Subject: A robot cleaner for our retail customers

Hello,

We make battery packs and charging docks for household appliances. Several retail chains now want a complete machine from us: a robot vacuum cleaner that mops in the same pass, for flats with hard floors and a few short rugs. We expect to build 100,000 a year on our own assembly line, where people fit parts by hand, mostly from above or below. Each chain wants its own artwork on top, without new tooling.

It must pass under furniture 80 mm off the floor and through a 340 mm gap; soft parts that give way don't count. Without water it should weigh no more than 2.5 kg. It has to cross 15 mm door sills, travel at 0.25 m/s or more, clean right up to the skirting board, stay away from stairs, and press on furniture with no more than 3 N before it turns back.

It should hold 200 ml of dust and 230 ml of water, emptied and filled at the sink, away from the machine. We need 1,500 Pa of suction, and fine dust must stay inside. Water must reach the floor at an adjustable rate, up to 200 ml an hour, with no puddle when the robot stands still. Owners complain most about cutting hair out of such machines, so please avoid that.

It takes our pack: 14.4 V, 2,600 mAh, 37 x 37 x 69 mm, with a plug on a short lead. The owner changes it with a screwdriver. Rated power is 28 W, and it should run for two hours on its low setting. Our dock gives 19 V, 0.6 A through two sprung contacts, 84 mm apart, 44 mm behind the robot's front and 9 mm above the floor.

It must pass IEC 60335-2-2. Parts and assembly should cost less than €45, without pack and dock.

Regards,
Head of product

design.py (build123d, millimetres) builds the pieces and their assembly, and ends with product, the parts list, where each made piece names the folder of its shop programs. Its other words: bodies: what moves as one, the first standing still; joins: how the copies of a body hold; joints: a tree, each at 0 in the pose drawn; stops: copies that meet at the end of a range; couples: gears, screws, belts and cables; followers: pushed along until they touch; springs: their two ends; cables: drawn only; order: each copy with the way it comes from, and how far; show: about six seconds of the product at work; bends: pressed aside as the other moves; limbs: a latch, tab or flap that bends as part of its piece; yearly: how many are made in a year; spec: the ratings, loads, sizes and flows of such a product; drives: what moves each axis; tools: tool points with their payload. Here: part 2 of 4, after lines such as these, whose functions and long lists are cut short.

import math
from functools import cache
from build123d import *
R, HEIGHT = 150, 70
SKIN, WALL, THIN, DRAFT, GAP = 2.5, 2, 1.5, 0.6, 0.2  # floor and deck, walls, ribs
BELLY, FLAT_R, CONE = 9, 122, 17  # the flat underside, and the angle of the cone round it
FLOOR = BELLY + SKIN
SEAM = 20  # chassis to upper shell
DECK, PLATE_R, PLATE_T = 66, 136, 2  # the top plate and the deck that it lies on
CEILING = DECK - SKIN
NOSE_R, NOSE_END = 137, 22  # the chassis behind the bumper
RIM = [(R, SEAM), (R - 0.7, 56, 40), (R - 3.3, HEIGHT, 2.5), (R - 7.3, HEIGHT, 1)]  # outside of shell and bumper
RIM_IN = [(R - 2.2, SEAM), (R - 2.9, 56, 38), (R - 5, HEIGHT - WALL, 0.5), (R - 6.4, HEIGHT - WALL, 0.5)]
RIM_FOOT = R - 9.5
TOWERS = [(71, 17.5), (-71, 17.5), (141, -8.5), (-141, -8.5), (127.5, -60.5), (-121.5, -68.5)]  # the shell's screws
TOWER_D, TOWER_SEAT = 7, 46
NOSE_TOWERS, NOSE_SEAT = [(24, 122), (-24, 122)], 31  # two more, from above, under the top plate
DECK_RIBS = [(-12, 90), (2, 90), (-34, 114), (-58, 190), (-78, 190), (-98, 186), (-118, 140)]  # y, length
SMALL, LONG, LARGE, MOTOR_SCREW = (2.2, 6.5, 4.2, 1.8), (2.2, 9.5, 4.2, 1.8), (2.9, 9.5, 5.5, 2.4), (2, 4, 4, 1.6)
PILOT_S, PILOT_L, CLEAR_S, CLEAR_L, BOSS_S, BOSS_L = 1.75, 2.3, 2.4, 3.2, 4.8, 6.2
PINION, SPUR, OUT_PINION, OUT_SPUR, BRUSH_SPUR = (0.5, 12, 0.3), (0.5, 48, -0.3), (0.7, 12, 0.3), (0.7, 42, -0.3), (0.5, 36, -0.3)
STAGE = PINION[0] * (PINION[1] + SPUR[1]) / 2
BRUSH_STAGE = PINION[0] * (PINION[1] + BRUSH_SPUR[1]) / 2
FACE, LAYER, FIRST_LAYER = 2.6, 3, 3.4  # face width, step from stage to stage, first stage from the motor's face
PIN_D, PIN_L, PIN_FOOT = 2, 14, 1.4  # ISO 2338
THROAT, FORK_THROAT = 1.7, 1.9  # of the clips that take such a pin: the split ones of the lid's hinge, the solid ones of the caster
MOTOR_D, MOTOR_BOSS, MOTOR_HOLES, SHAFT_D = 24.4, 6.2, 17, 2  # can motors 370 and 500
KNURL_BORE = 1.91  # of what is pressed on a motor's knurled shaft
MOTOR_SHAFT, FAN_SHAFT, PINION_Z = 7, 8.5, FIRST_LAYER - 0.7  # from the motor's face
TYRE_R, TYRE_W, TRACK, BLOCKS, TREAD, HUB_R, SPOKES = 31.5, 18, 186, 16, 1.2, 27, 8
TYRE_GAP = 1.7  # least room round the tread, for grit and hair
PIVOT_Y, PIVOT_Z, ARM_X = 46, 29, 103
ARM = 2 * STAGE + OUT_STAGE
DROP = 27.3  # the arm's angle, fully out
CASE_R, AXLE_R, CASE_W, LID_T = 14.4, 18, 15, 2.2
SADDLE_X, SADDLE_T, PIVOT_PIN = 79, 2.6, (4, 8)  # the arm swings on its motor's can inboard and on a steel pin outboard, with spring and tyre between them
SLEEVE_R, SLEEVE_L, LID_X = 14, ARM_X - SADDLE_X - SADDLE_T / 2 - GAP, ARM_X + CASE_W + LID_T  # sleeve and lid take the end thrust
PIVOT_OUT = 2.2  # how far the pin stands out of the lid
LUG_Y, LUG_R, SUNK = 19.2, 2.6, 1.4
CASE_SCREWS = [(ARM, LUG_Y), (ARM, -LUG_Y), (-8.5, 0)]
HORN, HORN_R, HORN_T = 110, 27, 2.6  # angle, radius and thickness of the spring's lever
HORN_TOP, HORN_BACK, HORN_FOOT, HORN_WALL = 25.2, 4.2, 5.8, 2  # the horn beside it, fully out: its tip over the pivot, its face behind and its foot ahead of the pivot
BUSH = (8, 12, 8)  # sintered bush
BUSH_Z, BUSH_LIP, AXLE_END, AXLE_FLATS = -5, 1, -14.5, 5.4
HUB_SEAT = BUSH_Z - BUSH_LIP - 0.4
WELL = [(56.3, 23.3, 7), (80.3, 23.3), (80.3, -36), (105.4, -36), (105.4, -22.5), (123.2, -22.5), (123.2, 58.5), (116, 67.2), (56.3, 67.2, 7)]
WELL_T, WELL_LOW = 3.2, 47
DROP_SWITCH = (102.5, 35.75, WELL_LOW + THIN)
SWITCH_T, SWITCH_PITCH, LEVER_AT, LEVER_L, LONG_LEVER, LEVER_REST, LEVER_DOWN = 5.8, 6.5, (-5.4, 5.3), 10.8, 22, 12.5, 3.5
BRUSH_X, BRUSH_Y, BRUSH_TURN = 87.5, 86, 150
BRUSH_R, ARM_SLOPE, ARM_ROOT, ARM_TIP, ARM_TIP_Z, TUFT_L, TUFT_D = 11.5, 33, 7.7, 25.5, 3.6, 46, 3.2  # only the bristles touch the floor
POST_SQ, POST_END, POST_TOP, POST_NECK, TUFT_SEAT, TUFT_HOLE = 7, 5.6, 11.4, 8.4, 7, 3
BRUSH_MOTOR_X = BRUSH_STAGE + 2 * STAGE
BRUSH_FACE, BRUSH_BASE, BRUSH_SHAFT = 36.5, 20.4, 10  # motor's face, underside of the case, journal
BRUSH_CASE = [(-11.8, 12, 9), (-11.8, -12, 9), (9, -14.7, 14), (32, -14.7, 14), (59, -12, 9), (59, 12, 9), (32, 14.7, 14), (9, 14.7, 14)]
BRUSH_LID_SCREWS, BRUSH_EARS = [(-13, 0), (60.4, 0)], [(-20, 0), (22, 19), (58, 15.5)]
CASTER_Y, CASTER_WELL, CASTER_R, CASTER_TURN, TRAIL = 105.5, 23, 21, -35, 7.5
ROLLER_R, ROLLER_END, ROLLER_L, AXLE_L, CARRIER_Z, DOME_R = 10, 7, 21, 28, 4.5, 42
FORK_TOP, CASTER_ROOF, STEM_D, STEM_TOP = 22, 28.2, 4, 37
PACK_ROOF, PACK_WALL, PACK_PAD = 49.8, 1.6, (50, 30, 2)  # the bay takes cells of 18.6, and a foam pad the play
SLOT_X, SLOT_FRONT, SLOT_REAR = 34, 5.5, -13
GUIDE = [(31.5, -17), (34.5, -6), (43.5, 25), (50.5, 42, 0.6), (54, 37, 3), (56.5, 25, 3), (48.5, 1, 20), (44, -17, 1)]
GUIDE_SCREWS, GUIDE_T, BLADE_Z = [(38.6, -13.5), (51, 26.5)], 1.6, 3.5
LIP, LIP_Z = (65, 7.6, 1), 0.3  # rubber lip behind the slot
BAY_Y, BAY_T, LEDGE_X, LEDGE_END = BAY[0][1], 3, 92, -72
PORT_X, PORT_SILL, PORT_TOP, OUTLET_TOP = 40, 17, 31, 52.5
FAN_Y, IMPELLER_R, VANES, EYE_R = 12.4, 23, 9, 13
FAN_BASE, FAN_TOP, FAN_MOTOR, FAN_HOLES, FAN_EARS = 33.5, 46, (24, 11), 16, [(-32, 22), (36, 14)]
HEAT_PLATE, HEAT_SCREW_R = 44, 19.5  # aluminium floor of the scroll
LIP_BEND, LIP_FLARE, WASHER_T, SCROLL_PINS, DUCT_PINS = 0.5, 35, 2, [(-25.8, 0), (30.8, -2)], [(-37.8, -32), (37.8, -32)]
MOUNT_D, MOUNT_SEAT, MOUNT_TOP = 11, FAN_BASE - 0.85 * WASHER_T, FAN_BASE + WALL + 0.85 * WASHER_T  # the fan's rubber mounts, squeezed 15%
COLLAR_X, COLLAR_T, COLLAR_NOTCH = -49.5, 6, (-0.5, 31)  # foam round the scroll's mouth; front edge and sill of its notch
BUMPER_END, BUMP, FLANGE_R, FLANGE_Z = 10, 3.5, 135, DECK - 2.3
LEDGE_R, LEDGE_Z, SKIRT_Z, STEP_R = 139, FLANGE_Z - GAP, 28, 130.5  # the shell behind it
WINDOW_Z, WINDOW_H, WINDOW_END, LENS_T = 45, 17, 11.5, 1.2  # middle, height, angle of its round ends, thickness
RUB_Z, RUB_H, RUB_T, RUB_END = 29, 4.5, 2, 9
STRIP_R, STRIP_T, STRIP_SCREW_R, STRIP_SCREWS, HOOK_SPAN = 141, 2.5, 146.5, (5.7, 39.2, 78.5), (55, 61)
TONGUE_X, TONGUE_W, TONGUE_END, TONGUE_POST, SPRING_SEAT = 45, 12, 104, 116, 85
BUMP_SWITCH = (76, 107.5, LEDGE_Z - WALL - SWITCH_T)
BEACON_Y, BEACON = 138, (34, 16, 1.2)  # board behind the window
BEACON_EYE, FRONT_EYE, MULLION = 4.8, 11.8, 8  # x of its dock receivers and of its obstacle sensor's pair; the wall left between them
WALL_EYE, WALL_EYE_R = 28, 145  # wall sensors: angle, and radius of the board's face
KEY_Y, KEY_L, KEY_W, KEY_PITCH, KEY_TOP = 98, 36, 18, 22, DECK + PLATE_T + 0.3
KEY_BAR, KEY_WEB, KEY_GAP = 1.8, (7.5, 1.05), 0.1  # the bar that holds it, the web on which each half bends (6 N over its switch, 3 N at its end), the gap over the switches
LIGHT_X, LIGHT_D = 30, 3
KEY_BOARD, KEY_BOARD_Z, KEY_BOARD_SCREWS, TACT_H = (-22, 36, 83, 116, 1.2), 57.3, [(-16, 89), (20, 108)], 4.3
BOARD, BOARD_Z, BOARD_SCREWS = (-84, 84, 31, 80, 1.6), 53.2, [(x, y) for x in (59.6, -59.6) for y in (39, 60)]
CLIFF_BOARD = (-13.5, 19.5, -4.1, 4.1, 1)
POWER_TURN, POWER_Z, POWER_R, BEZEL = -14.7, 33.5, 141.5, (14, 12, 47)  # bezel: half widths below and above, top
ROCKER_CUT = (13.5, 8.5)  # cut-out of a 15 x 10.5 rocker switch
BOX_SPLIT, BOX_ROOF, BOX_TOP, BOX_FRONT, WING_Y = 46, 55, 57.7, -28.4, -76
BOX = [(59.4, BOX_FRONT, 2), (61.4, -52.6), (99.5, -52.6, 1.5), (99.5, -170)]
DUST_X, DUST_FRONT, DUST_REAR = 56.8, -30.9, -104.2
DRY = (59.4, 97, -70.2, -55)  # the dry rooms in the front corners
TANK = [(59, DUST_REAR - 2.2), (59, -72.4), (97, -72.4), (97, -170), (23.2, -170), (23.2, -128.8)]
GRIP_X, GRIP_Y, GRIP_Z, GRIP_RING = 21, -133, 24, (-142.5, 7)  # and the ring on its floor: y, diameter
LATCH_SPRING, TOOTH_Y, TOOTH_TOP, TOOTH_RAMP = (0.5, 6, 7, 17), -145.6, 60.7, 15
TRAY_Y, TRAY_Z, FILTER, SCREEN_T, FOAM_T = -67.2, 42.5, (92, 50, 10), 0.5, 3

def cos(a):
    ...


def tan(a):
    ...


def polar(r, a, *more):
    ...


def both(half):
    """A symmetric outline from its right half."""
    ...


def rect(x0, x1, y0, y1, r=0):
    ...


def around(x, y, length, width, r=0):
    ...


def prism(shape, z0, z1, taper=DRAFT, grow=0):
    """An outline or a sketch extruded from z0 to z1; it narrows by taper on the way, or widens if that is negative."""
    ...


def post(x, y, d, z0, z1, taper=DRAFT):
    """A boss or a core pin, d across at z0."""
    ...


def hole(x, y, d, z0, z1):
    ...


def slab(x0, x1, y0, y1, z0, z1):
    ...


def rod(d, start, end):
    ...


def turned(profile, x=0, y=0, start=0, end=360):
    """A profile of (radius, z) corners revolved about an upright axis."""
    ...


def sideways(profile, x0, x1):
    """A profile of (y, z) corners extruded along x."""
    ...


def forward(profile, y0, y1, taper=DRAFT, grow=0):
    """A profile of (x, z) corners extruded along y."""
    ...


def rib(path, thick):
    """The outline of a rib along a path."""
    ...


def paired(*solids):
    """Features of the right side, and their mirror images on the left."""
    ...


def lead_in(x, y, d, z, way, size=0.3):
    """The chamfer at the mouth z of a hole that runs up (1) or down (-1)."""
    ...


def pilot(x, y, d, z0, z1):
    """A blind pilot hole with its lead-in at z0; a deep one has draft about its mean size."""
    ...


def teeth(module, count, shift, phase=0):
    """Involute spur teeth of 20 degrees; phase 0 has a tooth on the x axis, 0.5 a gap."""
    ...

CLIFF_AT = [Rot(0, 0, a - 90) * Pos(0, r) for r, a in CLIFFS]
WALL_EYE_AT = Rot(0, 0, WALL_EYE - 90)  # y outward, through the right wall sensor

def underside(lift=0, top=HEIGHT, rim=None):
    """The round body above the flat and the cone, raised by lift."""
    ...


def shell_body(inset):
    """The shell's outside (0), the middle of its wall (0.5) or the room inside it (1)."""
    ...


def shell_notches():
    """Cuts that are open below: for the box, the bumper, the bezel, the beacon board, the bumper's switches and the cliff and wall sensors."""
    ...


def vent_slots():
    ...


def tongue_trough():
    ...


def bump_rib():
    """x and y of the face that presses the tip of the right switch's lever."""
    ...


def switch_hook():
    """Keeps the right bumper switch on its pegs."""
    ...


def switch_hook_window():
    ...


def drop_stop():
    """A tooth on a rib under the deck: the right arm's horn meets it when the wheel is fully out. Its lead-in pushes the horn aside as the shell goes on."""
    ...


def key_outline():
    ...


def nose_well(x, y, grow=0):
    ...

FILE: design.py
@cache
def make_upper_shell():
    trough = LEDGE_Z - WALL - GAP
    with BuildPart() as shell:
        add(shell_body(0))
        add(shell_body(1), mode=Mode.SUBTRACT)
        for notch in shell_notches():
            add(notch, mode=Mode.SUBTRACT)
        add(vent_slots(), mode=Mode.SUBTRACT)
        # Under the deck
        add([post(x, y, BOSS_L, TOWER_SEAT + WALL, HEIGHT, -DRAFT) & shell_body(0.5) for x, y in TOWERS])
        add(paired(prism(tongue_trough(), trough - WALL, DECK - 1, -DRAFT, THIN) & shell_body(0.5)))
        add(paired(post(ARM_X + 4.5, PIVOT_Y - ARM, 5, TYRE_R + LUG_Y + LUG_R, DECK - 1, -DRAFT), drop_stop(),  # the arms' upper and lower stops
                   prism(rect(91.5, 93, -100, -56), BOX_ROOF + 0.3, DECK - 1, -DRAFT), prism(rect(21, 22.5, -128, -31), BOX_TOP + 0.3, DECK - 1, -DRAFT),  # guides over the box
                   prism(around(KEY_W / 2 + 2.4, KEY_Y, 5.6, 6), CEILING - THIN, DECK - 1, 0),
                   post(DROP_SWITCH[0] + 4, DROP_SWITCH[1] + 2, 3, DROP_SWITCH[2] + SWITCH_T + 0.1, DECK - 1, -DRAFT),  # keeps the drop switch on its pegs
                   prism(rect(4, 5.5, TOOTH_Y - 1.6, TOOTH_Y - 0.05), BOX_TOP + 0.3, DECK, 0) & shell_body(0.5), switch_hook(),  # keeper for the box's latch
                   *[hole(BUMP_SWITCH[0] + s * SWITCH_PITCH / 2, BUMP_SWITCH[1], PIN_D - 0.06, BUMP_SWITCH[2] + 0.8, LEDGE_Z - 1) for s in (1, -1)]))
        add([prism(around(0, y, length, THIN), BOX_TOP + 0.8, DECK - 1, -DRAFT) for y, length in DECK_RIBS])
        add(paired(prism(rect(56, 57.5, -120, -31), BOX_TOP + 0.8, DECK - 1, -DRAFT)))
        add([post(x, y, BOSS_S, KEY_BOARD_Z + KEY_BOARD[4], DECK - 1, -DRAFT) for x, y in KEY_BOARD_SCREWS])
        add([post(x, y, TOWER_D + 2, NOSE_SEAT, DECK - 1, -DRAFT) for x, y in NOSE_TOWERS])
        add(paired(prism(around(15, BOARD[3] + 1.8, 8, THIN), PACK_ROOF + PACK_WALL + 0.1, DECK - 1, -DRAFT),  # props on the battery's bay and the wheels' wells
                   prism(around(ARM_X + 4.5, WELL[-1][1] + WELL_T / 2, 8, THIN), WELL_LOW + 0.1, DECK - 1, -DRAFT)))
        add([s for x, y in NOSE_TOWERS for s in (nose_well(x, y), hole(x, y, CLEAR_L, NOSE_SEAT - 1, HEIGHT))], mode=Mode.SUBTRACT)
        add(paired(rod(2 * (TYRE_R + TYRE_GAP), *[(TRACK / 2 + s * (TYRE_W / 2 + TYRE_GAP), PIVOT_Y - ARM, TYRE_R) for s in (1, -1)])), mode=Mode.SUBTRACT)  # room over the tyres
        rib_x, rib_y = bump_rib()
        add(paired(prism(tongue_trough(), trough, HEIGHT, -DRAFT), slab(rib_x - 1.9, rib_x + 1.9, rib_y - BUMP - 1, R, SKIRT_Z, DECK), switch_hook_window(),
                   slab(0, KEY_W / 2 + 3.7, KEY_Y - KEY_BAR / 2 - 0.05, KEY_Y + KEY_BAR / 2 + 0.05, CEILING, HEIGHT)), mode=Mode.SUBTRACT)
        add(paired(post(TONGUE_X, TONGUE_POST, 4, trough - 1, DECK - 0.3)))
        add([prism(key_outline(), KEY_BOARD_Z, HEIGHT, 0, 0.3), hole(LIGHT_X, KEY_Y, LIGHT_D + GAP, CEILING - 1, HEIGHT), hole(LIGHT_X, KEY_Y, LIGHT_D + 1.9, DECK - 1, HEIGHT),
             *[pilot(x, y, PILOT_L, TOWER_SEAT + WALL, CEILING - 1) for x, y in TOWERS],
             *[pilot(x, y, PILOT_S, KEY_BOARD_Z + KEY_BOARD[4], CEILING + 0.5) for x, y in KEY_BOARD_SCREWS]], mode=Mode.SUBTRACT)
    return shell.part


def make_top_plate():
    with BuildPart() as plate:
        with BuildSketch():
            Circle(PLATE_R)
            with Locations((0, KEY_Y)):
                SlotOverall(KEY_L + 0.6, KEY_W + 0.6, rotation=90, mode=Mode.SUBTRACT)
            with Locations((LIGHT_X, KEY_Y)):
                Circle(LIGHT_D / 2 + 0.1, mode=Mode.SUBTRACT)
        extrude(amount=PLATE_T)
    return plate.part


def make_key():
    """One oval key on a bar that the top plate traps. Each half bends onto its switch, so both can be held at once."""
    web, under = KEY_WEB[0], KEY_TOP - KEY_WEB[1]
    with BuildPart() as key:
        add(prism(key_outline(), DECK, KEY_TOP, 1))
        chamfer(key.faces().sort_by(Axis.Z)[-1].edges(), 0.25)
        add(prism(key_outline(), DECK - 1, under, 1, -1.2), mode=Mode.SUBTRACT)
        add(prism(around(0, KEY_Y, KEY_W + 2, KEY_BAR + 2 * web), DECK - 1, under, 1), mode=Mode.SUBTRACT)  # no rim under the two webs
        add([prism(around(0, KEY_Y, KEY_W + 7.2, KEY_BAR), DECK, CEILING, 1), prism(around(0, KEY_Y, KEY_W + 2, KEY_BAR), DECK, under, -1) & prism(key_outline(), DECK, KEY_TOP, 1),
             *[post(0, KEY_Y + s * KEY_PITCH / 2, 2.2, under, KEY_BOARD_Z + KEY_BOARD[4] + TACT_H + KEY_GAP, 1) for s in (1, -1)]])
    return key.part


def make_light_pipe():
    """Its collar lies between the deck and the top plate."""
    r = LIGHT_D / 2
    with BuildPart() as pipe:
        add(turned([(0, CEILING - 3), (r - 0.1, CEILING - 3), (r, DECK - 1), (r + 0.8, DECK - 1), (r + 0.8, DECK), (r, DECK), (r - 0.1, DECK + PLATE_T), (0, DECK + PLATE_T)]))
    return pipe.part


def bezel_recess():
    return around(0, POWER_Z, 16, 21, 1.5)


def make_switch_bezel():
    """Built with y outward. A flange lies behind the shell's wall."""
    outside, inside = [turned([(0, SEAM), rim[0], rim[1][:2], (0, rim[1][1])]) for rim in (RIM, RIM_IN)]
    below, above, top = BEZEL
    with BuildPart() as bezel:
        add(forward(both([(below - 0.1, SEAM), (above - 0.1, top - 0.1, 2.5)]), R - 8, R + 1, 0) & outside)
        add(forward(both([(below + 3, SEAM), (above + 3, top + 3, 3)]), R - 8, R + 1, 0) & inside)
        add(hole(0, 0, 2 * (R - 4), 0, HEIGHT), mode=Mode.SUBTRACT)
        add(forward(bezel_recess(), R - 3.5, POWER_R - THIN, 2, THIN))
        add(forward(bezel_recess(), R + 1, POWER_R, 2), mode=Mode.SUBTRACT)
        add(forward(around(0, POWER_Z, *ROCKER_CUT[::-1]), POWER_R - 3, R, 0), mode=Mode.SUBTRACT)
    return bezel.part


# ---- Bumper
def rim_r(z):
    return R - 0.7 * (z - SEAM) / 36


def wall_round(offset):
    """All inside the rim's outer face, moved out by offset."""
    return turned([(0, SEAM), (rim_r(SEAM) + offset, SEAM), (rim_r(HEIGHT) + offset, HEIGHT), (0, HEIGHT)]).rotate(Axis.Z, -90)


def band(z, half, end, depth, bevel):
    """A band round the bumper from depth under its face outward, with round ends and bevelled edges."""
    inner, outer = rim_r(z) - depth - 1, R + 3
    narrow, wide = half - tan(bevel), half + (outer - inner - 1) * tan(bevel)
    with BuildPart() as strip:
        add(turned([(inner, z - narrow), (outer, z - wide), (outer, z + wide), (inner, z + narrow)], 0, 0, end, 180 - end))
        add([Solid.make_cone(narrow - 0.1, wide - 0.1 - 0.5 * tan(bevel), outer - inner - 0.5, Plane(polar(inner, a, z), z_dir=polar(1, a, 0))) for a in (end, 180 - end)])
        add(wall_round(-depth), mode=Mode.SUBTRACT)
    return strip.part


def window_band(play):
    return band(WINDOW_Z, WINDOW_H / 2 - play, WINDOW_END, LENS_T, 25)


def sensor_windows():
    """Openings behind the window, in pairs with the black wall between them: ahead, and at each wall sensor.."""
    flank = [sorted(RIM_IN[0][0] * cos(WALL_EYE + s * a) for a in (0.6, 3.6)) for s in (1, -1)]
    return paired(forward(rect(MULLION / 2, FRONT_EYE + 3.4, WINDOW_Z - 5.5, WINDOW_Z + 5.5, 2), R - 4.5, R + 2, 0),
                  *[slab(x0, x1, 0, R, WINDOW_Z - 4, WINDOW_Z + 4) - wall_round(-2.5) for x0, x1 in flank])


def board_holder(x0, x1, y0, y1, half):
    """Two ribs with the slots in which a board stands behind the window, y outward, and a vane that parts its two eyes."""
    ribs = [rect(x0 - 1.4, x0 + 1, y0 - 1.4, R), rect(x1 - 1, x1 + 1.4, y0 - 1.4, R), rect(-0.6, 0.6, y1 + GAP, R)]
    return [prism(shape, WINDOW_Z - half, HEIGHT, -DRAFT) for shape in ribs], slab(x0 - 0.15, x1 + 0.15, y0 - 0.1, y1 + 0.1, SEAM, WINDOW_Z + half)


def bumper_room():
    """All inside the middle of the bumper's wall."""
    return turned([(0, SEAM), (R - 1.6, SEAM), (R - 2.3, 56), (R - 4.4, HEIGHT - 1), (R - 7, HEIGHT - 1), (RIM_FOOT + 0.5, FLANGE_Z + 1), (0, FLANGE_Z + 1)]).rotate(Axis.Z, -90)


def bumper_end():
    return prism(rect(-R - 30, R + 30, -30, BUMPER_END), SEAM - 1, HEIGHT + 1, -DRAFT)


@cache
def make_bumper():
    length, width, thick = BEACON
    room, (rib_x, rib_y) = bumper_room(), bump_rib()
    beacon_ribs, beacon_slot = board_holder(-length / 2, length / 2, BEACON_Y, BEACON_Y + thick, width / 2)
    wall_ribs, wall_slot = board_holder(*CLIFF_BOARD[:2], WALL_EYE_R - CLIFF_BOARD[4], WALL_EYE_R, CLIFF_BOARD[3])
    with BuildPart() as bumper:
        add(turned([*RIM, (RIM_FOOT, DECK - 0.3), (FLANGE_R, DECK - 0.3), (FLANGE_R, FLANGE_Z), (RIM_FOOT + 1.4, FLANGE_Z), *RIM_IN[::-1]], 0, 0, 0, 180))
        add(bumper_end(), mode=Mode.SUBTRACT)
        add(paired(*[post(*polar(STRIP_SCREW_R - 0.3, a), BOSS_S - 0.4, SEAM, HEIGHT, -DRAFT) & room for a in STRIP_SCREWS]))
        add(paired(prism(rect(TONGUE_X - TONGUE_W / 2, TONGUE_X + TONGUE_W / 2, TONGUE_END, 130.5), FLANGE_Z, DECK - 0.3, 0),  # guide tongues with their spring seats
                   prism(rect(TONGUE_X - TONGUE_W / 2, TONGUE_X + TONGUE_W / 2, TONGUE_END, TONGUE_END + WALL), LEDGE_Z - WALL, FLANGE_Z, 0),
                   prism(rect(rib_x - 1, rib_x + 1, rib_y, R), BUMP_SWITCH[2] + THIN, HEIGHT, -DRAFT) & room))  # presses the switch
        add([*[s & room for s in beacon_ribs], *paired(*[WALL_EYE_AT * s & room for s in wall_ribs])])
        add(window_band(0), mode=Mode.SUBTRACT)
        add([*sensor_windows(), beacon_slot,
             *paired(WALL_EYE_AT * wall_slot, prism(around(TONGUE_X, TONGUE_POST + BUMP / 2, 4.6, 4 + BUMP, 2), LEDGE_Z, HEIGHT, 0),
                     *[pilot(*polar(STRIP_SCREW_R, a), PILOT_S, SEAM, SEAM + 8) for a in STRIP_SCREWS])], mode=Mode.SUBTRACT)
    return bumper.part


def make_bumper_window():
    with BuildPart() as lens:
        add(window_band(0.1))
        add(wall_round(0), mode=Mode.INTERSECT)
    return lens.part


def make_rub_strip():
    with BuildPart() as strip:
        add(band(RUB_Z, RUB_H / 2, RUB_END, 0, -12))
        add(wall_round(RUB_T), mode=Mode.INTERSECT)
    return strip.part


@cache
def make_right_bumper_strip():
    low, end = SEAM - STRIP_T, polar(STRIP_SCREW_R, STRIP_SCREWS[0])
    ring = lambda inner: turned([(inner, low), (R, low, 1.2), (R, SEAM), (inner, SEAM)], 0, 0, 0, 90)
    with BuildPart() as strip:
        add(ring(STRIP_R))
        add([slab(-1, 0.1, 0, R + 1, 0, HEIGHT), slab(0, R + 1, -1, end[1], 0, HEIGHT)], mode=Mode.SUBTRACT)
        add([CLIFF_AT[0] * prism(rect(-18.5, 18.5, 0, 11.5, 3), 0, HEIGHT, 0), CLIFF_AT[1] * prism(rect(-24, 15.5, 0, 10.4, 3), 0, HEIGHT, 0) & hole(0, 0, 2 * (R - 3), 0, HEIGHT),
             turned(rect(STRIP_R - 1, STRIP_R + 3.2, 0, HEIGHT), 0, 0, 19, 34), hole(BRUSH_X, BRUSH_Y, 42, 0, HEIGHT)], mode=Mode.SUBTRACT)  # it swings clear of the cliff sensors and the brush
        add(ring(NOSE_R) & hole(*end, 11, 0, HEIGHT))  # round end
        add([s for a in STRIP_SCREWS for s in (hole(*polar(STRIP_SCREW_R, a), 4.5, 0, SEAM - 1.2), hole(*polar(STRIP_SCREW_R, a), CLEAR_S, 0, HEIGHT))], mode=Mode.SUBTRACT)
    return strip.part


def make_left_bumper_strip():
    with BuildPart() as strip:
        add(make_right_bumper_strip().mirror(Plane.YZ))
    return strip.part


# ---- Gears, shared by the wheels and the brushes
def make_motor_pinion():
    """Pressed on until the shaft's end meets the floor of its bore."""
    depth = MOTOR_SHAFT - PINION_Z
    with BuildPart() as gear:
        extrude(teeth(*PINION), FACE + 0.9, dir=(0, 0, 1))
        add(hole(0, 0, 4.2, FACE, depth + 0.9))
        add(pilot(0, 0, KNURL_BORE, 0, depth), mode=Mode.SUBTRACT)
    return gear.part


def cluster(pinion, width):
    """A wheel with the next stage's pinion on it; it runs on a steel pin."""
    with BuildPart() as gear:
        extrude(teeth(*SPUR, 0.5), FACE, dir=(0, 0, 1))
        extrude(Pos(0, 0, FACE) * teeth(*pinion), width, dir=(0, 0, 1))
        add(turned([(5.6, -1), (10, -1), (9.6, 1), (6, 1)]), mode=Mode.SUBTRACT)  # web
        Hole(PIN_D / 2 + 0.05, 10)
        add([lead_in(0, 0, PIN_D + 0.1, 0, 1), lead_in(0, 0, PIN_D + 0.1, FACE + width, -1)], mode=Mode.SUBTRACT)
    return gear.part


@cache
def make_idler_gear():
    return cluster(PINION, LAYER + 0.2)


@cache
def make_final_idler():
    return cluster(OUT_PINION, 4.6)


def axle_end(play):
    """The two flats that drive the hub."""
    with BuildSketch() as flats:
        Circle(BUSH[0] / 2 - 0.5 + play)
        Rectangle(BUSH[0], AXLE_FLATS + 2 * play, mode=Mode.INTERSECT)
    return flats.sketch


def make_axle_gear():
    low, high, journal, thrust = FIRST_LAYER + 2 * LAYER, CASE_W - 1.4, BUSH[0] / 2 - 0.05, BUSH_Z + BUSH[2] + GAP
    with BuildPart() as gear:
        extrude(Pos(0, 0, low) * teeth(*OUT_SPUR, 0.5), high - low, dir=(0, 0, 1))
        add(turned([(6, low + 2), (11.6, low + 2), (11.9, high + 1), (5.7, high + 1)]), mode=Mode.SUBTRACT)  # web
        add(turned([(0, HUB_SEAT), (journal - 0.3, HUB_SEAT), (journal - 0.06, HUB_SEAT + 0.4), (journal + 0.02, thrust), (4.9, thrust), (5, low), (5, high), (journal, high),
                    (journal, CASE_W + 0.6), (journal - 0.3, CASE_W + 0.9), (0, CASE_W + 0.9)]))
        add(prism(axle_end(0), HUB_SEAT, AXLE_END, 0.5))
        add([post(0, 0, 4.8, CASE_W + 1, HUB_SEAT + 1.9), pilot(0, 0, PILOT_S, AXLE_END, AXLE_END + 7.5)], mode=Mode.SUBTRACT)
    return gear.part


# ---- Wheel module
def case_outline(grow=0):
    """Round about the pivot and about the axle."""
    a = 90 + math.degrees(math.asin((AXLE_R - CASE_R) / ARM))
    small, large = [[Vector(x, 0) + Vector(*polar(r + grow, turn)) for turn in turns] for x, r, turns in ((0, CASE_R, (a, 180, -a)), (ARM, AXLE_R, (-a, 0, a)))]
    return Face(Wire([Edge.make_three_point_arc(*small), Edge.make_line(small[2], large[0]), Edge.make_three_point_arc(*large), Edge.make_line(large[2], small[0])]))


def horn():
    """A hollow wedge. Its rear face stands plumb when the arm is fully out, on the shell's stop and the drop switch's lever."""
    foot, upright = CASE_R - WALL, Rot(0, 0, 90 + DROP)
    wedge = [(foot, -HORN_BACK), (HORN_TOP, -HORN_BACK, 0.6), (HORN_TOP, HORN_T - HORN_BACK, 0.6), (foot, HORN_FOOT)]
    core = [(CASE_R + 0.2, HORN_WALL - HORN_BACK, 0.6), (HORN_TOP - 3, HORN_WALL - HORN_BACK, 0.6), (CASE_R + 0.2, HORN_FOOT - 3.5, 0.6)]
    return upright * (prism(wedge, CASE_W, 0) - prism(core, CASE_W - HORN_T, -1, -DRAFT))


@cache
def make_left_gear_case():
    ear, flank = CASE_W - HORN_T, [(CASE_R - 3, 8), (HORN_R - 2, 3.2, 4), (HORN_R + 3.2, 3.2, 3)]
    lever = [*flank, *[(x, -y, *r) for x, y, *r in reversed(flank)]]
    with BuildPart() as case:
        add(prism(case_outline(), CASE_W, 0))
        add([post(x, y, 2 * LUG_R, CASE_W, 4) for x, y in CASE_SCREWS[:2]])
        add([horn(), Rot(0, 0, HORN) * prism(lever, CASE_W, ear, 0)])  # stops the arm, trips the drop switch and takes the spring
        add([post(0, 0, 2 * SLEEVE_R, 0, -SLEEVE_L), post(ARM, 0, BUSH[1] + 3.4, 0.5, BUSH_Z - BUSH_LIP)])
        add([prism(case_outline(-THIN), CASE_W + 1, WALL), post(0, 0, MOTOR_D + 0.1, 0, -SLEEVE_L - 1, -0.5)], mode=Mode.SUBTRACT)
        x, y = CASE_SCREWS[2]
        add([post(x, y, BOSS_S, CASE_W - SUNK, 1, -DRAFT), prism(rect(1 - CASE_R, x, -0.6, 0.6), CASE_W - SUNK - 0.5, 1, -DRAFT),
             *[post(STAGE * (k + 1), 0, 4.2, FIRST_LAYER + k * LAYER - GAP, 1, -DRAFT) for k in (0, 1)]])
        add([hole(0, 0, MOTOR_BOSS + 0.1, -1, WALL + 1), *[hole(0, s * MOTOR_HOLES / 2, 2.2, -1, WALL + 1) for s in (1, -1)],
             hole(ARM, 0, BUSH[1] - 0.09, BUSH_Z, BUSH_Z + 2), post(ARM, 0, BUSH[1] - 0.09, BUSH_Z + 2, WALL + 1, -DRAFT), lead_in(ARM, 0, BUSH[1], WALL, -1, 0.5),
             hole(ARM, 0, BUSH[0] + 1, HUB_SEAT, 0),  # the bush stops on a lip
             hole(*polar(HORN_R, HORN), 2.6, ear - 1, CASE_W + 1),
             *[pilot(STAGE * (k + 1), 0, PIN_D - 0.03, FIRST_LAYER + k * LAYER - GAP, PIN_FOOT) for k in (0, 1)],
             *[pilot(x, y, PILOT_S, CASE_W - SUNK * (x < 0), 4.9) for x, y in CASE_SCREWS]], mode=Mode.SUBTRACT)
    return case.part


def make_right_gear_case():
    with BuildPart() as case:
        add(make_left_gear_case().mirror(Plane.XZ))
    return case.part


def make_gear_lid():
    top = CASE_W + LID_T
    d, floor = PIVOT_PIN[0], top + PIVOT_OUT - PIVOT_PIN[1]
    with BuildPart() as lid:
        add([prism(case_outline(), CASE_W, top, 0), *[hole(x, y, 2 * LUG_R, CASE_W, top) for x, y in CASE_SCREWS[:2]]])
        add(prism(case_outline(-THIN - 0.1), CASE_W, CASE_W - 0.8, 0) - prism(case_outline(-THIN - 1.1), CASE_W + 1, 0, 0))  # spigot
        x, y = CASE_SCREWS[2]
        add([hole(x, y, 7, CASE_W - SUNK, top), post(0, 0, 2 * d, floor - THIN, CASE_W + 1, -DRAFT), hole(ARM, 0, BUSH[0] + 3.4, CASE_W - 1.2, top),
             post(STAGE, 0, 4.2, FIRST_LAYER + FACE + LAYER + 0.4, CASE_W + 1, -DRAFT), hole(2 * STAGE, 0, 4.6, CASE_W - 1.2, top)])
        add([hole(x, y, 4.5, CASE_W, top + 1), *[hole(x, y, CLEAR_S, 0, top + 1) for x, y in CASE_SCREWS], pilot(ARM, 0, BUSH[0] + 0.1, CASE_W - 1.2, CASE_W + 1.2), pilot(0, 0, d - 0.06, top, floor),
             pilot(STAGE, 0, PIN_D + 0.1, FIRST_LAYER + FACE + LAYER + 0.4, PIN_FOOT + PIN_L + 0.3), pilot(2 * STAGE, 0, PIN_D + 0.1, CASE_W - 1.2, PIN_FOOT + PIN_L + 0.3)], mode=Mode.SUBTRACT)
    return lid.part


WHEEL_Z = TRACK / 2 - ARM_X  # the tyre's middle, in the arm's frame


@cache
def make_wheel_hub():
    inner, outer = WHEEL_Z - TYRE_W / 2, WHEEL_Z + TYRE_W / 2 - 0.3
    with BuildPart() as hub:
        add(turned([(2.4, inner), (HUB_R + 1.4, inner), (HUB_R + 1.4, inner + 1.2), (HUB_R + 0.16, inner + 1.2), (HUB_R, outer), (HUB_R - 1.6, outer),
                    (HUB_R - 1.8, inner + WALL), (6.1, inner + WALL), (5.9, HUB_SEAT), (CLEAR_S / 2, HUB_SEAT), (CLEAR_S / 2, AXLE_END - THIN), (2.3, AXLE_END - THIN)]))
        with PolarLocations(0, SPOKES):
            add([prism(rect(5.4, HUB_R - 1, -0.6, 0.6), inner + 1, HUB_SEAT - 2), prism(rect(HUB_R - 1, HUB_R + 1.1, -1.2, 1.2), inner + 0.6, outer - 2)])  # spokes and the tyre's keys
        add(prism(axle_end(0.04), HUB_SEAT + 0.1, AXLE_END, 0.5), mode=Mode.SUBTRACT)
        add(prism(axle_end(0.44), HUB_SEAT + 0.1, HUB_SEAT - 0.8, 30), mode=Mode.SUBTRACT)  # lead-in
    return hub.part


def make_tyre():
    """Moulded over its hub, so it runs at the size drawn."""
    half, crown = TYRE_W / 2, TYRE_R - TREAD
    with BuildPart() as tyre:
        add(turned([(HUB_R - 0.8, half - 0.3), (crown - 0.2, half - 0.3, 0.6), (crown, 1), (TYRE_R - 0.3, 0.6), (TYRE_R - 0.3, -0.6), (crown, -1), (crown - 0.2, -half, 0.6), (HUB_R - 0.8, -half)]))
        add(Pos(0, 0, -WHEEL_Z) * make_wheel_hub(), mode=Mode.SUBTRACT)
        for way, phase in ((-1, 0), (1, 0.5)):
            block = prism([(crown - 1, -3.4), (TYRE_R - 0.13, -3), (TYRE_R, 0), (TYRE_R - 0.13, 3), (crown - 1, 3.4)], 0, way * (half - 1), 1)
            with PolarLocations(0, BLOCKS, start_angle=(phase + 0.45) * 360 / BLOCKS):
                add(block)
    return tyre.part


# ---- Side brush
def make_right_brush_case():
    return brush_case(1)


def make_left_brush_case():
    return brush_case(-1)


def brush_case(side):
    top, floor = BRUSH_FACE - WALL, BRUSH_FACE - PIN_FOOT - PIN_L + 1.6
    seats = [(BRUSH_STAGE + (1 - k) * STAGE, BRUSH_FACE - FIRST_LAYER - FACE - (k + 1) * LAYER - 0.4) for k in (0, 1)]
    with BuildPart() as case:
        add(prism(BRUSH_CASE, BRUSH_BASE, top, grow=0.1))
        add([post(x, y, BOSS_S + 0.2, BRUSH_BASE, top) for x, y in BRUSH_LID_SCREWS])
        add([prism(rib([(x, side * y), (x + 6, 0) if x < 0 else (x - 6 * (x > 50), side * y / 2)], 7), BRUSH_BASE, BRUSH_BASE + WALL, 0) for x, y in BRUSH_EARS])
        add([hole(x, side * y, 7.1, BRUSH_BASE, BRUSH_BASE + WALL) for x, y in BRUSH_EARS])
        add(post(0, 0, BRUSH_SHAFT + 3.7, BRUSH_BASE + 1, POST_TOP + 1.2))  # bearing, and pilot in the chassis
        add(prism(BRUSH_CASE, top + 1, floor, grow=-THIN), mode=Mode.SUBTRACT)
        add([post(seats[0][0], 0, 4.2, seats[0][1], floor - 1, -DRAFT), hole(seats[1][0], 0, 4.2, floor - 1, seats[1][1]),
             post(0, 0, BRUSH_SHAFT + 3, floor - 1, brush_gear_z() - 0.1)])
        add([post(0, 0, BRUSH_SHAFT + 0.1, brush_gear_z(), POST_TOP, 0.5), *[pilot(x, 0, PIN_D - 0.03, z, BRUSH_FACE - PIN_FOOT - PIN_L + 0.4) for x, z in seats],
             *[pilot(x, y, PILOT_S, top, top - 9) for x, y in BRUSH_LID_SCREWS], *[hole(x, side * y, CLEAR_S, 0, top) for x, y in BRUSH_EARS]], mode=Mode.SUBTRACT)
    return case.part


def brush_gear_z():
    return BRUSH_FACE - FIRST_LAYER - 2 * LAYER - FACE


def make_brush_lid():
    under = BRUSH_FACE - WALL
    pins = [(BRUSH_STAGE + (1 - k) * STAGE, BRUSH_FACE - FIRST_LAYER - k * LAYER + GAP) for k in (0, 1)]
    with BuildPart() as lid:
        add([prism(BRUSH_CASE, under, BRUSH_FACE, 0), *[hole(x, y, BOSS_S + 0.6, under, BRUSH_FACE) for x, y in BRUSH_LID_SCREWS]])
        add([*[post(x, 0, 4.2, z, under + 1, -DRAFT) for x, z in pins], post(-5, 0, 3, brush_gear_z() + FACE + GAP, under + 1, -DRAFT)])  # the last keeps the brush gear down
        add([prism(around(20, s * 12.4, 10, 1.2), under + 1, under - 1, 0) for s in (1, -1)])  # locate it in the case
        add([hole(BRUSH_MOTOR_X, 0, MOTOR_BOSS + 0.1, 0, HEIGHT), *[hole(BRUSH_MOTOR_X, s * MOTOR_HOLES / 2, 2.2, 0, HEIGHT) for s in (1, -1)],
             *[hole(x, y, CLEAR_S, 0, HEIGHT) for x, y in BRUSH_LID_SCREWS], *[pilot(x, 0, PIN_D + 0.1, z, BRUSH_FACE - PIN_FOOT + 0.5) for x, z in pins]], mode=Mode.SUBTRACT)
    return lid.part


def brush_post(grow=0):
    """The square post, with a groove on two faces into which the hub clicks."""
    face = POST_SQ / 2 + grow
    groove = forward([(face + 0.25, POST_NECK + 1.4), (face - 0.26, POST_NECK + 0.3), (face - 0.26, POST_NECK - 0.3), (face + 0.25, POST_NECK - 1.4)], -POST_SQ, POST_SQ, 0)
    return prism(around(0, 0, POST_SQ, POST_SQ, 0.8), POST_TOP - grow, POST_END + 2 * grow, grow=grow) - paired(groove)


def make_brush_gear():
    """Wheel, journal and square post in one."""
    z = brush_gear_z()
    with BuildPart() as gear:
        extrude(Pos(0, 0, z) * teeth(*BRUSH_SPUR, 0.5), FACE, dir=(0, 0, 1))
        add(post(0, 0, BRUSH_SHAFT - 0.1, z, POST_TOP, 0.5))
        add(brush_post())
        chamfer(gear.faces().sort_by(Axis.Z)[0].edges(), 0.4)
        add([post(0, 0, 3.6, POST_TOP + 3, POST_END + 2), post(0, 0, BRUSH_SHAFT - 3.8, z + FACE + 1, POST_TOP + 2)], mode=Mode.SUBTRACT)
    return gear.part


def tuft_at(k):
    """z runs out along arm k, from the bottom of the tuft's hole."""
    r = ARM_TIP - TUFT_SEAT * cos(ARM_SLOPE)
    return Rot(0, 0, 120 * k) * Pos(r, 0, arm_height(r)) * Rot(0, 90 + ARM_SLOPE, 0)


def arm_height(r):
    return ARM_TIP_Z + (ARM_TIP - r) * tan(ARM_SLOPE)


def brush_hub_blank():
    half, top, knee = 3, POST_TOP + 1.6, 16.5
    with BuildPart() as hub:
        add(turned([(0, 3), (6, 3, 14), (BRUSH_R, 5.8, 2), (BRUSH_R, ARM_ROOT), (BRUSH_R - 0.4, top), (BRUSH_R - 2.2, top), (BRUSH_R - 2.5, 9.5), (7, 9.5), (6.8, POST_TOP), (0, POST_TOP)]))
        arm = forward([(10, top - 0.3), (knee, arm_height(knee) + half, 5), (ARM_TIP, ARM_TIP_Z + half), (ARM_TIP, ARM_TIP_Z - half), (knee, 5.6, 8), (7, 5.4), (7, 9), (10, 9)], -2.8, 2.8, 0)
        with PolarLocations(0, 3):
            add(arm)
        add(brush_post(-0.1), mode=Mode.SUBTRACT)
    return hub.part


def make_brush_hub():
    with BuildPart() as hub:
        add(brush_hub_blank())
        add([tuft_at(k) * hole(0, 0, TUFT_HOLE, 0, 12) for k in range(3)], mode=Mode.SUBTRACT)
    return hub.part


def make_tuft():
    """A bundle of nylon bristles that fans out from its anchored root."""
    end = TUFT_SEAT + TUFT_L
    with BuildPart() as tuft:
        for z, thick, wide in ((TUFT_SEAT, TUFT_D, TUFT_D), (TUFT_SEAT + 5, 3.4, 5), (end - 18, 3, 7.5), (end, 2.2, 13)):
            with BuildSketch(Plane.XY.offset(z)):
                Ellipse(thick / 2, wide / 2) if wide > thick else Circle(thick / 2)
        loft(ruled=True)
        add(hole(0, 0, TUFT_D, 0, TUFT_SEAT))
        add([sideways([(0.65 * y, end - depth), (y + 0.6, end + 1), (y - 0.6, end + 1)], -3, 3) for y, depth in ((-3.8, 13), (-1.3, 9), (1.3, 15), (3.8, 10))], mode=Mode.SUBTRACT)
    return tuft.part

def make_dust_washer():
    """Felt round the brush's bearing."""
    with BuildPart() as washer:
        with BuildSketch():
            Circle(10.5)
            Circle(BRUSH_SHAFT / 2 + 1.9, mode=Mode.SUBTRACT)
        extrude(amount=1.5)
    return washer.part


# ---- Caster
def roller_pocket():
    x, y, end = ROLLER_L / 2 + 0.5, ROLLER_R + 0.8, ROLLER_END + 1
    return [(px, TRAIL + py, r) for px, py, r in both([(4.5, -y, 8), (x, -end, 1), (x, end, 1), (4.5, y, 8)])]


def dome(lift=0):
    """The fork's underside, centred on the roller: it rides up a step."""
    z, bend = CARRIER_Z + lift, DOME_R * tan(20) + 1
    return turned([(0, z), (bend - lift * tan(20), z, DOME_R - lift), (32, z + (32 - bend + lift * tan(20)) * tan(40)), (32, HEIGHT), (0, HEIGHT)], 0, TRAIL, 90, 450)


def clip_slot(y, z, way, x0, x1, throat=THROAT):
    """A round seat along x for a pin that snaps in from above (1) or below (-1), through a throat with a lead-in."""
    mouth = [(y + a, z + way * b) for a, b in both([(throat / 2, 0), (throat / 2, 1.1), (THROAT / 2 + 0.7, 2.5), (THROAT / 2 + 0.9, 7)])]
    return [rod(PIN_D, (x0, y, z), (x1, y, z)), sideways(mouth, x0, x1)]


def make_caster_fork():
    top = FORK_TOP + WALL
    with BuildPart() as fork:
        add(post(0, 0, 2 * CASTER_R, top, 0, 2.5) & dome())
        cored = post(0, 0, 2 * (CASTER_R - 1.9), top + 1, 0, 2.5) & dome(WALL) & prism(rect(-25, 25, -25, TRAIL + 4), CARRIER_Z, top + 2, -DRAFT)
        cored -= [prism(roller_pocket(), CARRIER_Z, top + 2, grow=1.8), prism(around(0, TRAIL + 1, 2 * CASTER_R, 7.4), CARRIER_Z, ROLLER_R + 3), post(0, 0, STEM_D + 6, CARRIER_Z, top + 2)]
        add(cored, mode=Mode.SUBTRACT)
        add(post(0, 0, STEM_D + 4.4, top - 1, CASTER_ROOF - 0.1))
        add([prism(roller_pocket(), CARRIER_Z - 1, FORK_TOP), *clip_slot(TRAIL, ROLLER_R, -1, -AXLE_L / 2 - 0.25, AXLE_L / 2 + 0.25, FORK_THROAT),
             hole(0, 0, STEM_D - 0.06, FORK_TOP - 1, CASTER_ROOF)], mode=Mode.SUBTRACT)
        add(lead_in(0, 0, STEM_D, FORK_TOP, 1), mode=Mode.SUBTRACT)
    return fork.part


def barrel(r, end, half):
    """Half of a barrel's section, along x."""
    with BuildSketch() as section:
        with BuildLine():
            ThreePointArc((0.3 - half, end), (0, r), (half - 0.3, end))
            Polyline((half - 0.3, end), (half, 0), (-half, 0), (0.3 - half, end))
        make_face()
    return section.face()


ROLLER_ROOM = (ROLLER_R - 1.8, ROLLER_END - 1.2, ROLLER_L / 2 - 3)


def roller_step(fuller=0, high=1.2):
    """The room of the shear joint's tongue in the other half."""
    r, end, half = ROLLER_ROOM
    return prism(barrel(r + 0.8 + fuller, end + 1 + fuller, half), 0, -high, 0) & slab(1 - half, half - 1, 0, ROLLER_R, -2, 0)


def roller_tongue(fuller=0):
    return roller_step(fuller, 1) - prism(barrel(*ROLLER_ROOM), 1, -2, 0)


def make_roller_half():
    """The hollow roller is welded from two of these; its axis is x."""
    with BuildPart() as half:
        revolve(barrel(ROLLER_R, ROLLER_END, ROLLER_L / 2 + 0.1), Axis.X, 180)
        revolve(barrel(*ROLLER_ROOM), Axis.X, 180, mode=Mode.SUBTRACT)
        add(rod(PIN_D + 0.15, (-ROLLER_L, 0, 0), (ROLLER_L, 0, 0)), mode=Mode.SUBTRACT)
        add(roller_tongue())
        add(Rot(180, 0, 0) * roller_step(), mode=Mode.SUBTRACT)
        x, y = ROLLER_L / 2 - 1.5, ROLLER_END - 2.8
        add([post(s * x, s * y, 1, 0.3, -1, 2) for s in (1, -1)])  # pins that locate the other half
        add([hole(s * x, -s * y, 1.05, -1, 1.3) for s in (1, -1)], mode=Mode.SUBTRACT)
    return half.part


def make_caster_stem():
    """. The groove takes a DIN 6799 3.2 clip."""
    r, clip = STEM_D / 2, STEM_TOP + 0.15
    with BuildPart() as stem:
        add(turned([(0, FORK_TOP - 1.3), (3.1, FORK_TOP - 1.3, 0.3), (3.1, FORK_TOP), (r, FORK_TOP), (r, clip), (1.6, clip), (1.6, clip + 0.65), (r, clip + 0.65), (r, clip + 2.2), (r - 0.3, clip + 2.5), (0, clip + 2.5)]))
    return stem.part


# ---- Suction path
def make_inlet_frame():
    """Two flared guides, joined by the ramp that lifts the dirt to the box."""
    low = BELLY - GUIDE_T
    foot, head = (SLOT_REAR, BLADE_Z + 1.5), (BAY_Y + BAY_T + 0.4, PORT_SILL)
    blade = prism(rib([(32.7, -16), (35.4, -6.3), (44.3, 24.7), (50.4, 39.5)], 1.3), low + 0.5, BLADE_Z)
    with BuildPart() as frame:
        add(paired(prism(GUIDE, BELLY, low, 0), blade - sideways([(41, low), (24, BLADE_Z - 0.1), (41, BLADE_Z - 0.1)], 0, R),  # the blades' noses ride up a step
                   prism(rib([(43.4, -16), (47.7, 1.3), (55.4, 24.8), (52.8, 37)], 1), low + 0.5, low - 1, 0)))
        add(sideways([foot, (SLOT_REAR, low + 0.5), head, (head[0], head[1] - 2.2), (SLOT_REAR - 2.2, low), (SLOT_REAR - THIN, foot[1])], 0.3 - SLOT_X, SLOT_X - 0.3))
        add(paired(slab(GUIDE[0][0] + 0.1, SLOT_X - 0.3, GUIDE[0][1], SLOT_REAR - 2.5, BELLY - 0.5, BELLY + 0.8)))  # gussets under the ramp
        add(paired(*[hole(x, y, CLEAR_S, 0, FLOOR) for x, y in GUIDE_SCREWS]), mode=Mode.SUBTRACT)
    return frame.part


def make_inlet_lip():
    """Shuts the gap behind the slot, so that the air comes along the floor from the front."""
    return pad(*LIP, 0.5)


def bay_face(z):
    """y of the bay's front wall, which leans with its draft."""
    return BAY_Y + (z - BELLY + 1) * tan(DRAFT)


def duct_flange(z0, z1):
    """The plate with which a duct stands in the bay's front wall, plumb over the sill."""
    return prism(rect(GAP - PORT_X, PORT_X - GAP, bay_face(PORT_SILL), bay_face(PORT_SILL) + WALL), z0, z1)


def inlet_room(grow, low):
    arch = [(SLOT_FRONT + grow, low), (SLOT_FRONT + grow - 0.3, FLOOR + 3 + grow / 3, 8), (-12 + grow / 2, PORT_TOP + grow, 12), (BAY_Y - 3, PORT_TOP + grow), (BAY_Y - 3, low)]
    return sideways(arch, -PORT_X, PORT_X) & prism(rect(-SLOT_X, SLOT_X, BAY_Y - 9, SLOT_FRONT + 9), FLOOR - 2, FAN_BASE + 2, grow=grow)


def inlet_sill():
    """The room of the bay's low front wall, on which the duct rests."""
    return prism(rect(-R, R, -R, BAY_Y + BAY_T + GAP), FLOOR - 1, PORT_SILL)


def make_inlet_duct():
    x, y = GUIDE_SCREWS[0]
    with BuildPart() as duct:
        add(inlet_room(THIN, FLOOR))
        add([inlet_sill(), slab(-R, R, -R, BAY_Y + 1, 0, HEIGHT)], mode=Mode.SUBTRACT)
        add([duct_flange(PORT_SILL, FAN_TOP), *paired(post(x, y, BOSS_S, FLOOR, FLOOR + 7.8), prism(rect(SLOT_X + 0.5, x, y - 1.5, y + 1.5), FLOOR, FLOOR + 7.3))])
        add([inlet_room(0, FLOOR - 1), *paired(pilot(x, y, PILOT_S, FLOOR, FLOOR + 6.6))], mode=Mode.SUBTRACT)
    return duct.part


def volute(end):
    """The scroll's room about the fan's axis; it widens clockwise to the outlet."""
    r = IMPELLER_R
    return [(-r - 1.3, r + 3.3, r + 1), (r + 6.3, r + 3.3, r + 4), (r + 6.3, -r - 9.8, r + 6.5), (end, -r - 9.8), (end, -17), (-18.5, -17), (-r - 1.3, -8, 14)]


def scroll_room(grow, z0, z1):
    return prism(volute(-62), z0, z1, grow=grow)


def fan_screws():
    return [polar(FAN_HOLES / 2, a) for a in (0, 180)]


def heat_screws():
    return [polar(HEAT_SCREW_R, a) for a in (90, 210, 330)]


def make_heat_plate():
    """The motor is screwed to it, and the fan's air sweeps it: 0.17 W/K, so the motor's 6 W of loss warm it by 35 K.."""
    with BuildPart() as plate:
        with BuildSketch():
            Circle(HEAT_PLATE / 2)
            Circle(MOTOR_BOSS / 2 + 0.05, mode=Mode.SUBTRACT)
            with Locations(fan_screws()):
                Circle(1.1, mode=Mode.SUBTRACT)
            with Locations(heat_screws()):
                Circle(MOTOR_SCREW[0] / 2, mode=Mode.SUBTRACT)
        extrude(amount=THIN)
    return plate.part


def make_exhaust_collar():
    """Seals the scroll's mouth in the chassis' notch and under the deck, squeezed by 1 mm at each edge. x is the robot's y, and y its height."""
    front, sill = COLLAR_NOTCH
    rear, neck = BAY_Y + BAY_T - 0.3, FAN_Y + volute(0)[4][1] + THIN
    with BuildPart() as collar:
        add(prism(rect(rear, front + 1, sill - 1, CEILING + 1, 1), 0, COLLAR_T, 0))
        add(prism(rect(rear - 1, neck - 0.1, FAN_BASE, FAN_TOP + THIN), -1, COLLAR_T + 1, 0), mode=Mode.SUBTRACT)
    return collar.part


def make_fan_scroll():
    with BuildPart() as scroll:
        add(prism(volute(-54), FAN_BASE, FAN_TOP, grow=THIN))
        add([s for x, y in FAN_EARS for s in (hole(x, y, MOUNT_D, FAN_BASE, FAN_BASE + WALL), prism(rib([(x, y), (0.6 * x, 0.6 * y)], MOUNT_D - 1), FAN_BASE, FAN_BASE + WALL, 0))])
        add([s for x, y in SCROLL_PINS for s in (post(x, y, 4, FAN_BASE, FAN_TOP), post(x, y, 1.6, FAN_TOP - 1, FAN_TOP + THIN - 0.1, 2))])  # locate the cover for welding
        add(hole(0, 0, HEAT_PLATE + 2.6, FAN_BASE - THIN, FAN_BASE))  # ledge for the heat plate
        add([scroll_room(0, FAN_TOP + 1, FAN_BASE + THIN), hole(0, 0, HEAT_PLATE + GAP, FAN_BASE, FAN_TOP), hole(0, 0, 2 * HEAT_SCREW_R - 6, 0, FAN_TOP),
             *[hole(x, y, 2.2, 0, FAN_TOP) for x, y in heat_screws()], *[hole(x, y, BOSS_S + 0.8, 0, FAN_TOP) for x, y in FAN_EARS]], mode=Mode.SUBTRACT)
    return scroll.part


def intake_outline(rear):
    return both([(PORT_X - 3, rear), (PORT_X - 3, -28, 10), (EYE_R - 1, EYE_R + 2.5, 13)])


def make_fan_cover():
    rear = bay_face(PORT_SILL) - FAN_Y
    with BuildPart() as cover:
        add([prism(volute(-54), FAN_TOP, FAN_TOP + THIN, 0, THIN), prism(intake_outline(rear + 3), FAN_TOP, FAN_TOP + THIN, 0, THIN + 0.3), slab(GAP - PORT_X, PORT_X - GAP, rear, rear + 2.6, FAN_TOP, FAN_TOP + THIN)])
        add([hole(x, y, 4, FAN_TOP, FAN_TOP + THIN) for x, y in SCROLL_PINS + DUCT_PINS])
        add([hole(x, y, 1.6, FAN_TOP - 1, FAN_TOP + THIN + 1) for x, y in SCROLL_PINS + DUCT_PINS], mode=Mode.SUBTRACT)
        add(turned([(0, FAN_TOP - 1), (EYE_R, FAN_TOP - 1), (EYE_R, FAN_TOP + 0.6), (EYE_R + 1, FAN_TOP + THIN + 0.1), (0, FAN_TOP + THIN + 0.1)]), mode=Mode.SUBTRACT)
    return cover.part


def make_intake_duct():
    """Leads the filtered air from the box to the fan's eye."""
    low, rear = FAN_TOP + THIN, bay_face(PORT_SILL) - FAN_Y
    with BuildPart() as duct:
        add([prism(intake_outline(rear + 2.5), low, OUTLET_TOP + 2.5, grow=THIN), Pos(0, -FAN_Y) * duct_flange(low, BOX_TOP)])
        add(prism(intake_outline(rear - 3), low - 1, OUTLET_TOP + 1), mode=Mode.SUBTRACT)
        add([post(x, y, 1.45, low + 0.3, FAN_TOP + 0.1, 2) for x, y in DUCT_PINS])  # locate it for welding
    return duct.part


def make_impeller():
    """Its rim runs at 51 m/s, which gives 1,650 Pa at a pressure number of 0.54. Glass fibre keeps its open disc flat."""
    z = FAN_BASE + THIN + WALL
    with BuildPart() as wheel:
        add(turned([(0, z - 1), (3, z - 1), (3.2, z), (IMPELLER_R, z), (IMPELLER_R, z + 1.2), (5, z + 1.2, 2), (2, z + 6.2, 1), (0, z + 6.2)]))
        add(pilot(0, 0, KNURL_BORE, z - 1, FAN_BASE + FAN_SHAFT), mode=Mode.SUBTRACT)  # the shaft's end stops on its floor
        vane = prism(rib([polar(r, a) for r, a in ((10.5, 0), (13, 16), (15.5, 28), (18, 38), (20.3, 46), (IMPELLER_R - 0.6, 52))], 1.2), z + 1, FAN_TOP - 0.6)
        with PolarLocations(0, VANES):
            add(vane)
    return wheel.part


def make_fan_washer():
    with BuildPart() as washer:
        with BuildSketch():
            Circle(MOUNT_D / 2)
            Circle(BOSS_S / 2, mode=Mode.SUBTRACT)
        extrude(amount=WASHER_T)
    return washer.part


def gasket_ports():
    return [rect(-SLOT_X, SLOT_X, z0, z1, 2) for z0, z1 in ((PORT_SILL, PORT_TOP), (FAN_TOP + THIN - GAP, OUTLET_TOP - 1))]


def gasket_lip(port, grow):
    return prism(port, 1, lip_height(BOX_TOP), -LIP_FLARE, grow)


def lip_height(z):
    """The gap between the bay's wall and the box grows upward with their drafts, and the lips grow with it."""
    return bay_face(z) - BOX_FRONT + (z - SEAM) * tan(0.5) + LIP_BEND


def make_port_gasket():
    """A thin lip round each port bends against the box's front, with about 5 N in all; the suction then presses it on. y is the height."""
    with BuildPart() as gasket:
        add(prism(rect(-PORT_X - 3, PORT_X + 3, FLOOR + 0.5, BOX_TOP, 2), 0, 1, 0))
        add([gasket_lip(port, 1) for port in gasket_ports()])
        add([s for port in gasket_ports() for s in (prism(port, -1, 1, 0), gasket_lip(port, 0))], mode=Mode.SUBTRACT)
        add(sideways([(0, -1), (HEIGHT, -1), (HEIGHT, lip_height(HEIGHT)), (0, lip_height(0))], -R, R), mode=Mode.INTERSECT)
    return gasket.part


# ---- Dust box and water tank
def box_round(inset=0):
    """The box's share of the round body (0), or the room inside that wall (1)."""
    if not inset:
        return turned([*underside()[:3], (R, SEAM), (rim_r(BOX_TOP), BOX_TOP), (0, BOX_TOP)]).rotate(Axis.Z, 90)
    return turned([(0, FLOOR), (FLAT_R, FLOOR), (R - 2.8, FLOOR + (R - 2.8 - FLAT_R) * tan(CONE)), (R - 2.4, BOX_SPLIT + 1), (0, BOX_SPLIT + 1)]).rotate(Axis.Z, 90)


def dust_room():
    return rect(-DUST_X, DUST_X, DUST_REAR, DUST_FRONT, 3)


def tank_room():
    return both(TANK)


def box_inlet(front=BOX_FRONT + 1):
    return forward(rect(1 - SLOT_X, SLOT_X - 1, PORT_SILL + 0.5, PORT_TOP - 0.5, 3), front, DUST_FRONT - 1, 0)


def grip_pocket(grow=0):
    return prism(rect(-GRIP_X, GRIP_X, -R, GRIP_Y, 1.5), BELLY - 1, GRIP_Z + grow, grow=grow) & post(0, 0, 2 * (R - 2.6 + grow), BELLY - 2, BOX_SPLIT)


def dry_recess():
    """The dry rooms' floors lie higher, over the chassis' ledges."""
    return prism(rect(BOX[1][0] + 0.6, 105, LEDGE_END - 0.3, DRY[3] + 6), BELLY - 1, FLOOR + 0.05, 0)


def tray_ribs():
    return [*[rect(DUST_X - 3, DUST_X + 1, y - 0.85, y + 0.85) for y in (TRAY_Y + 24, TRAY_Y, TRAY_Y - 24)], rect(29.2, 30.9, DUST_REAR - 1, DUST_REAR + 3)]
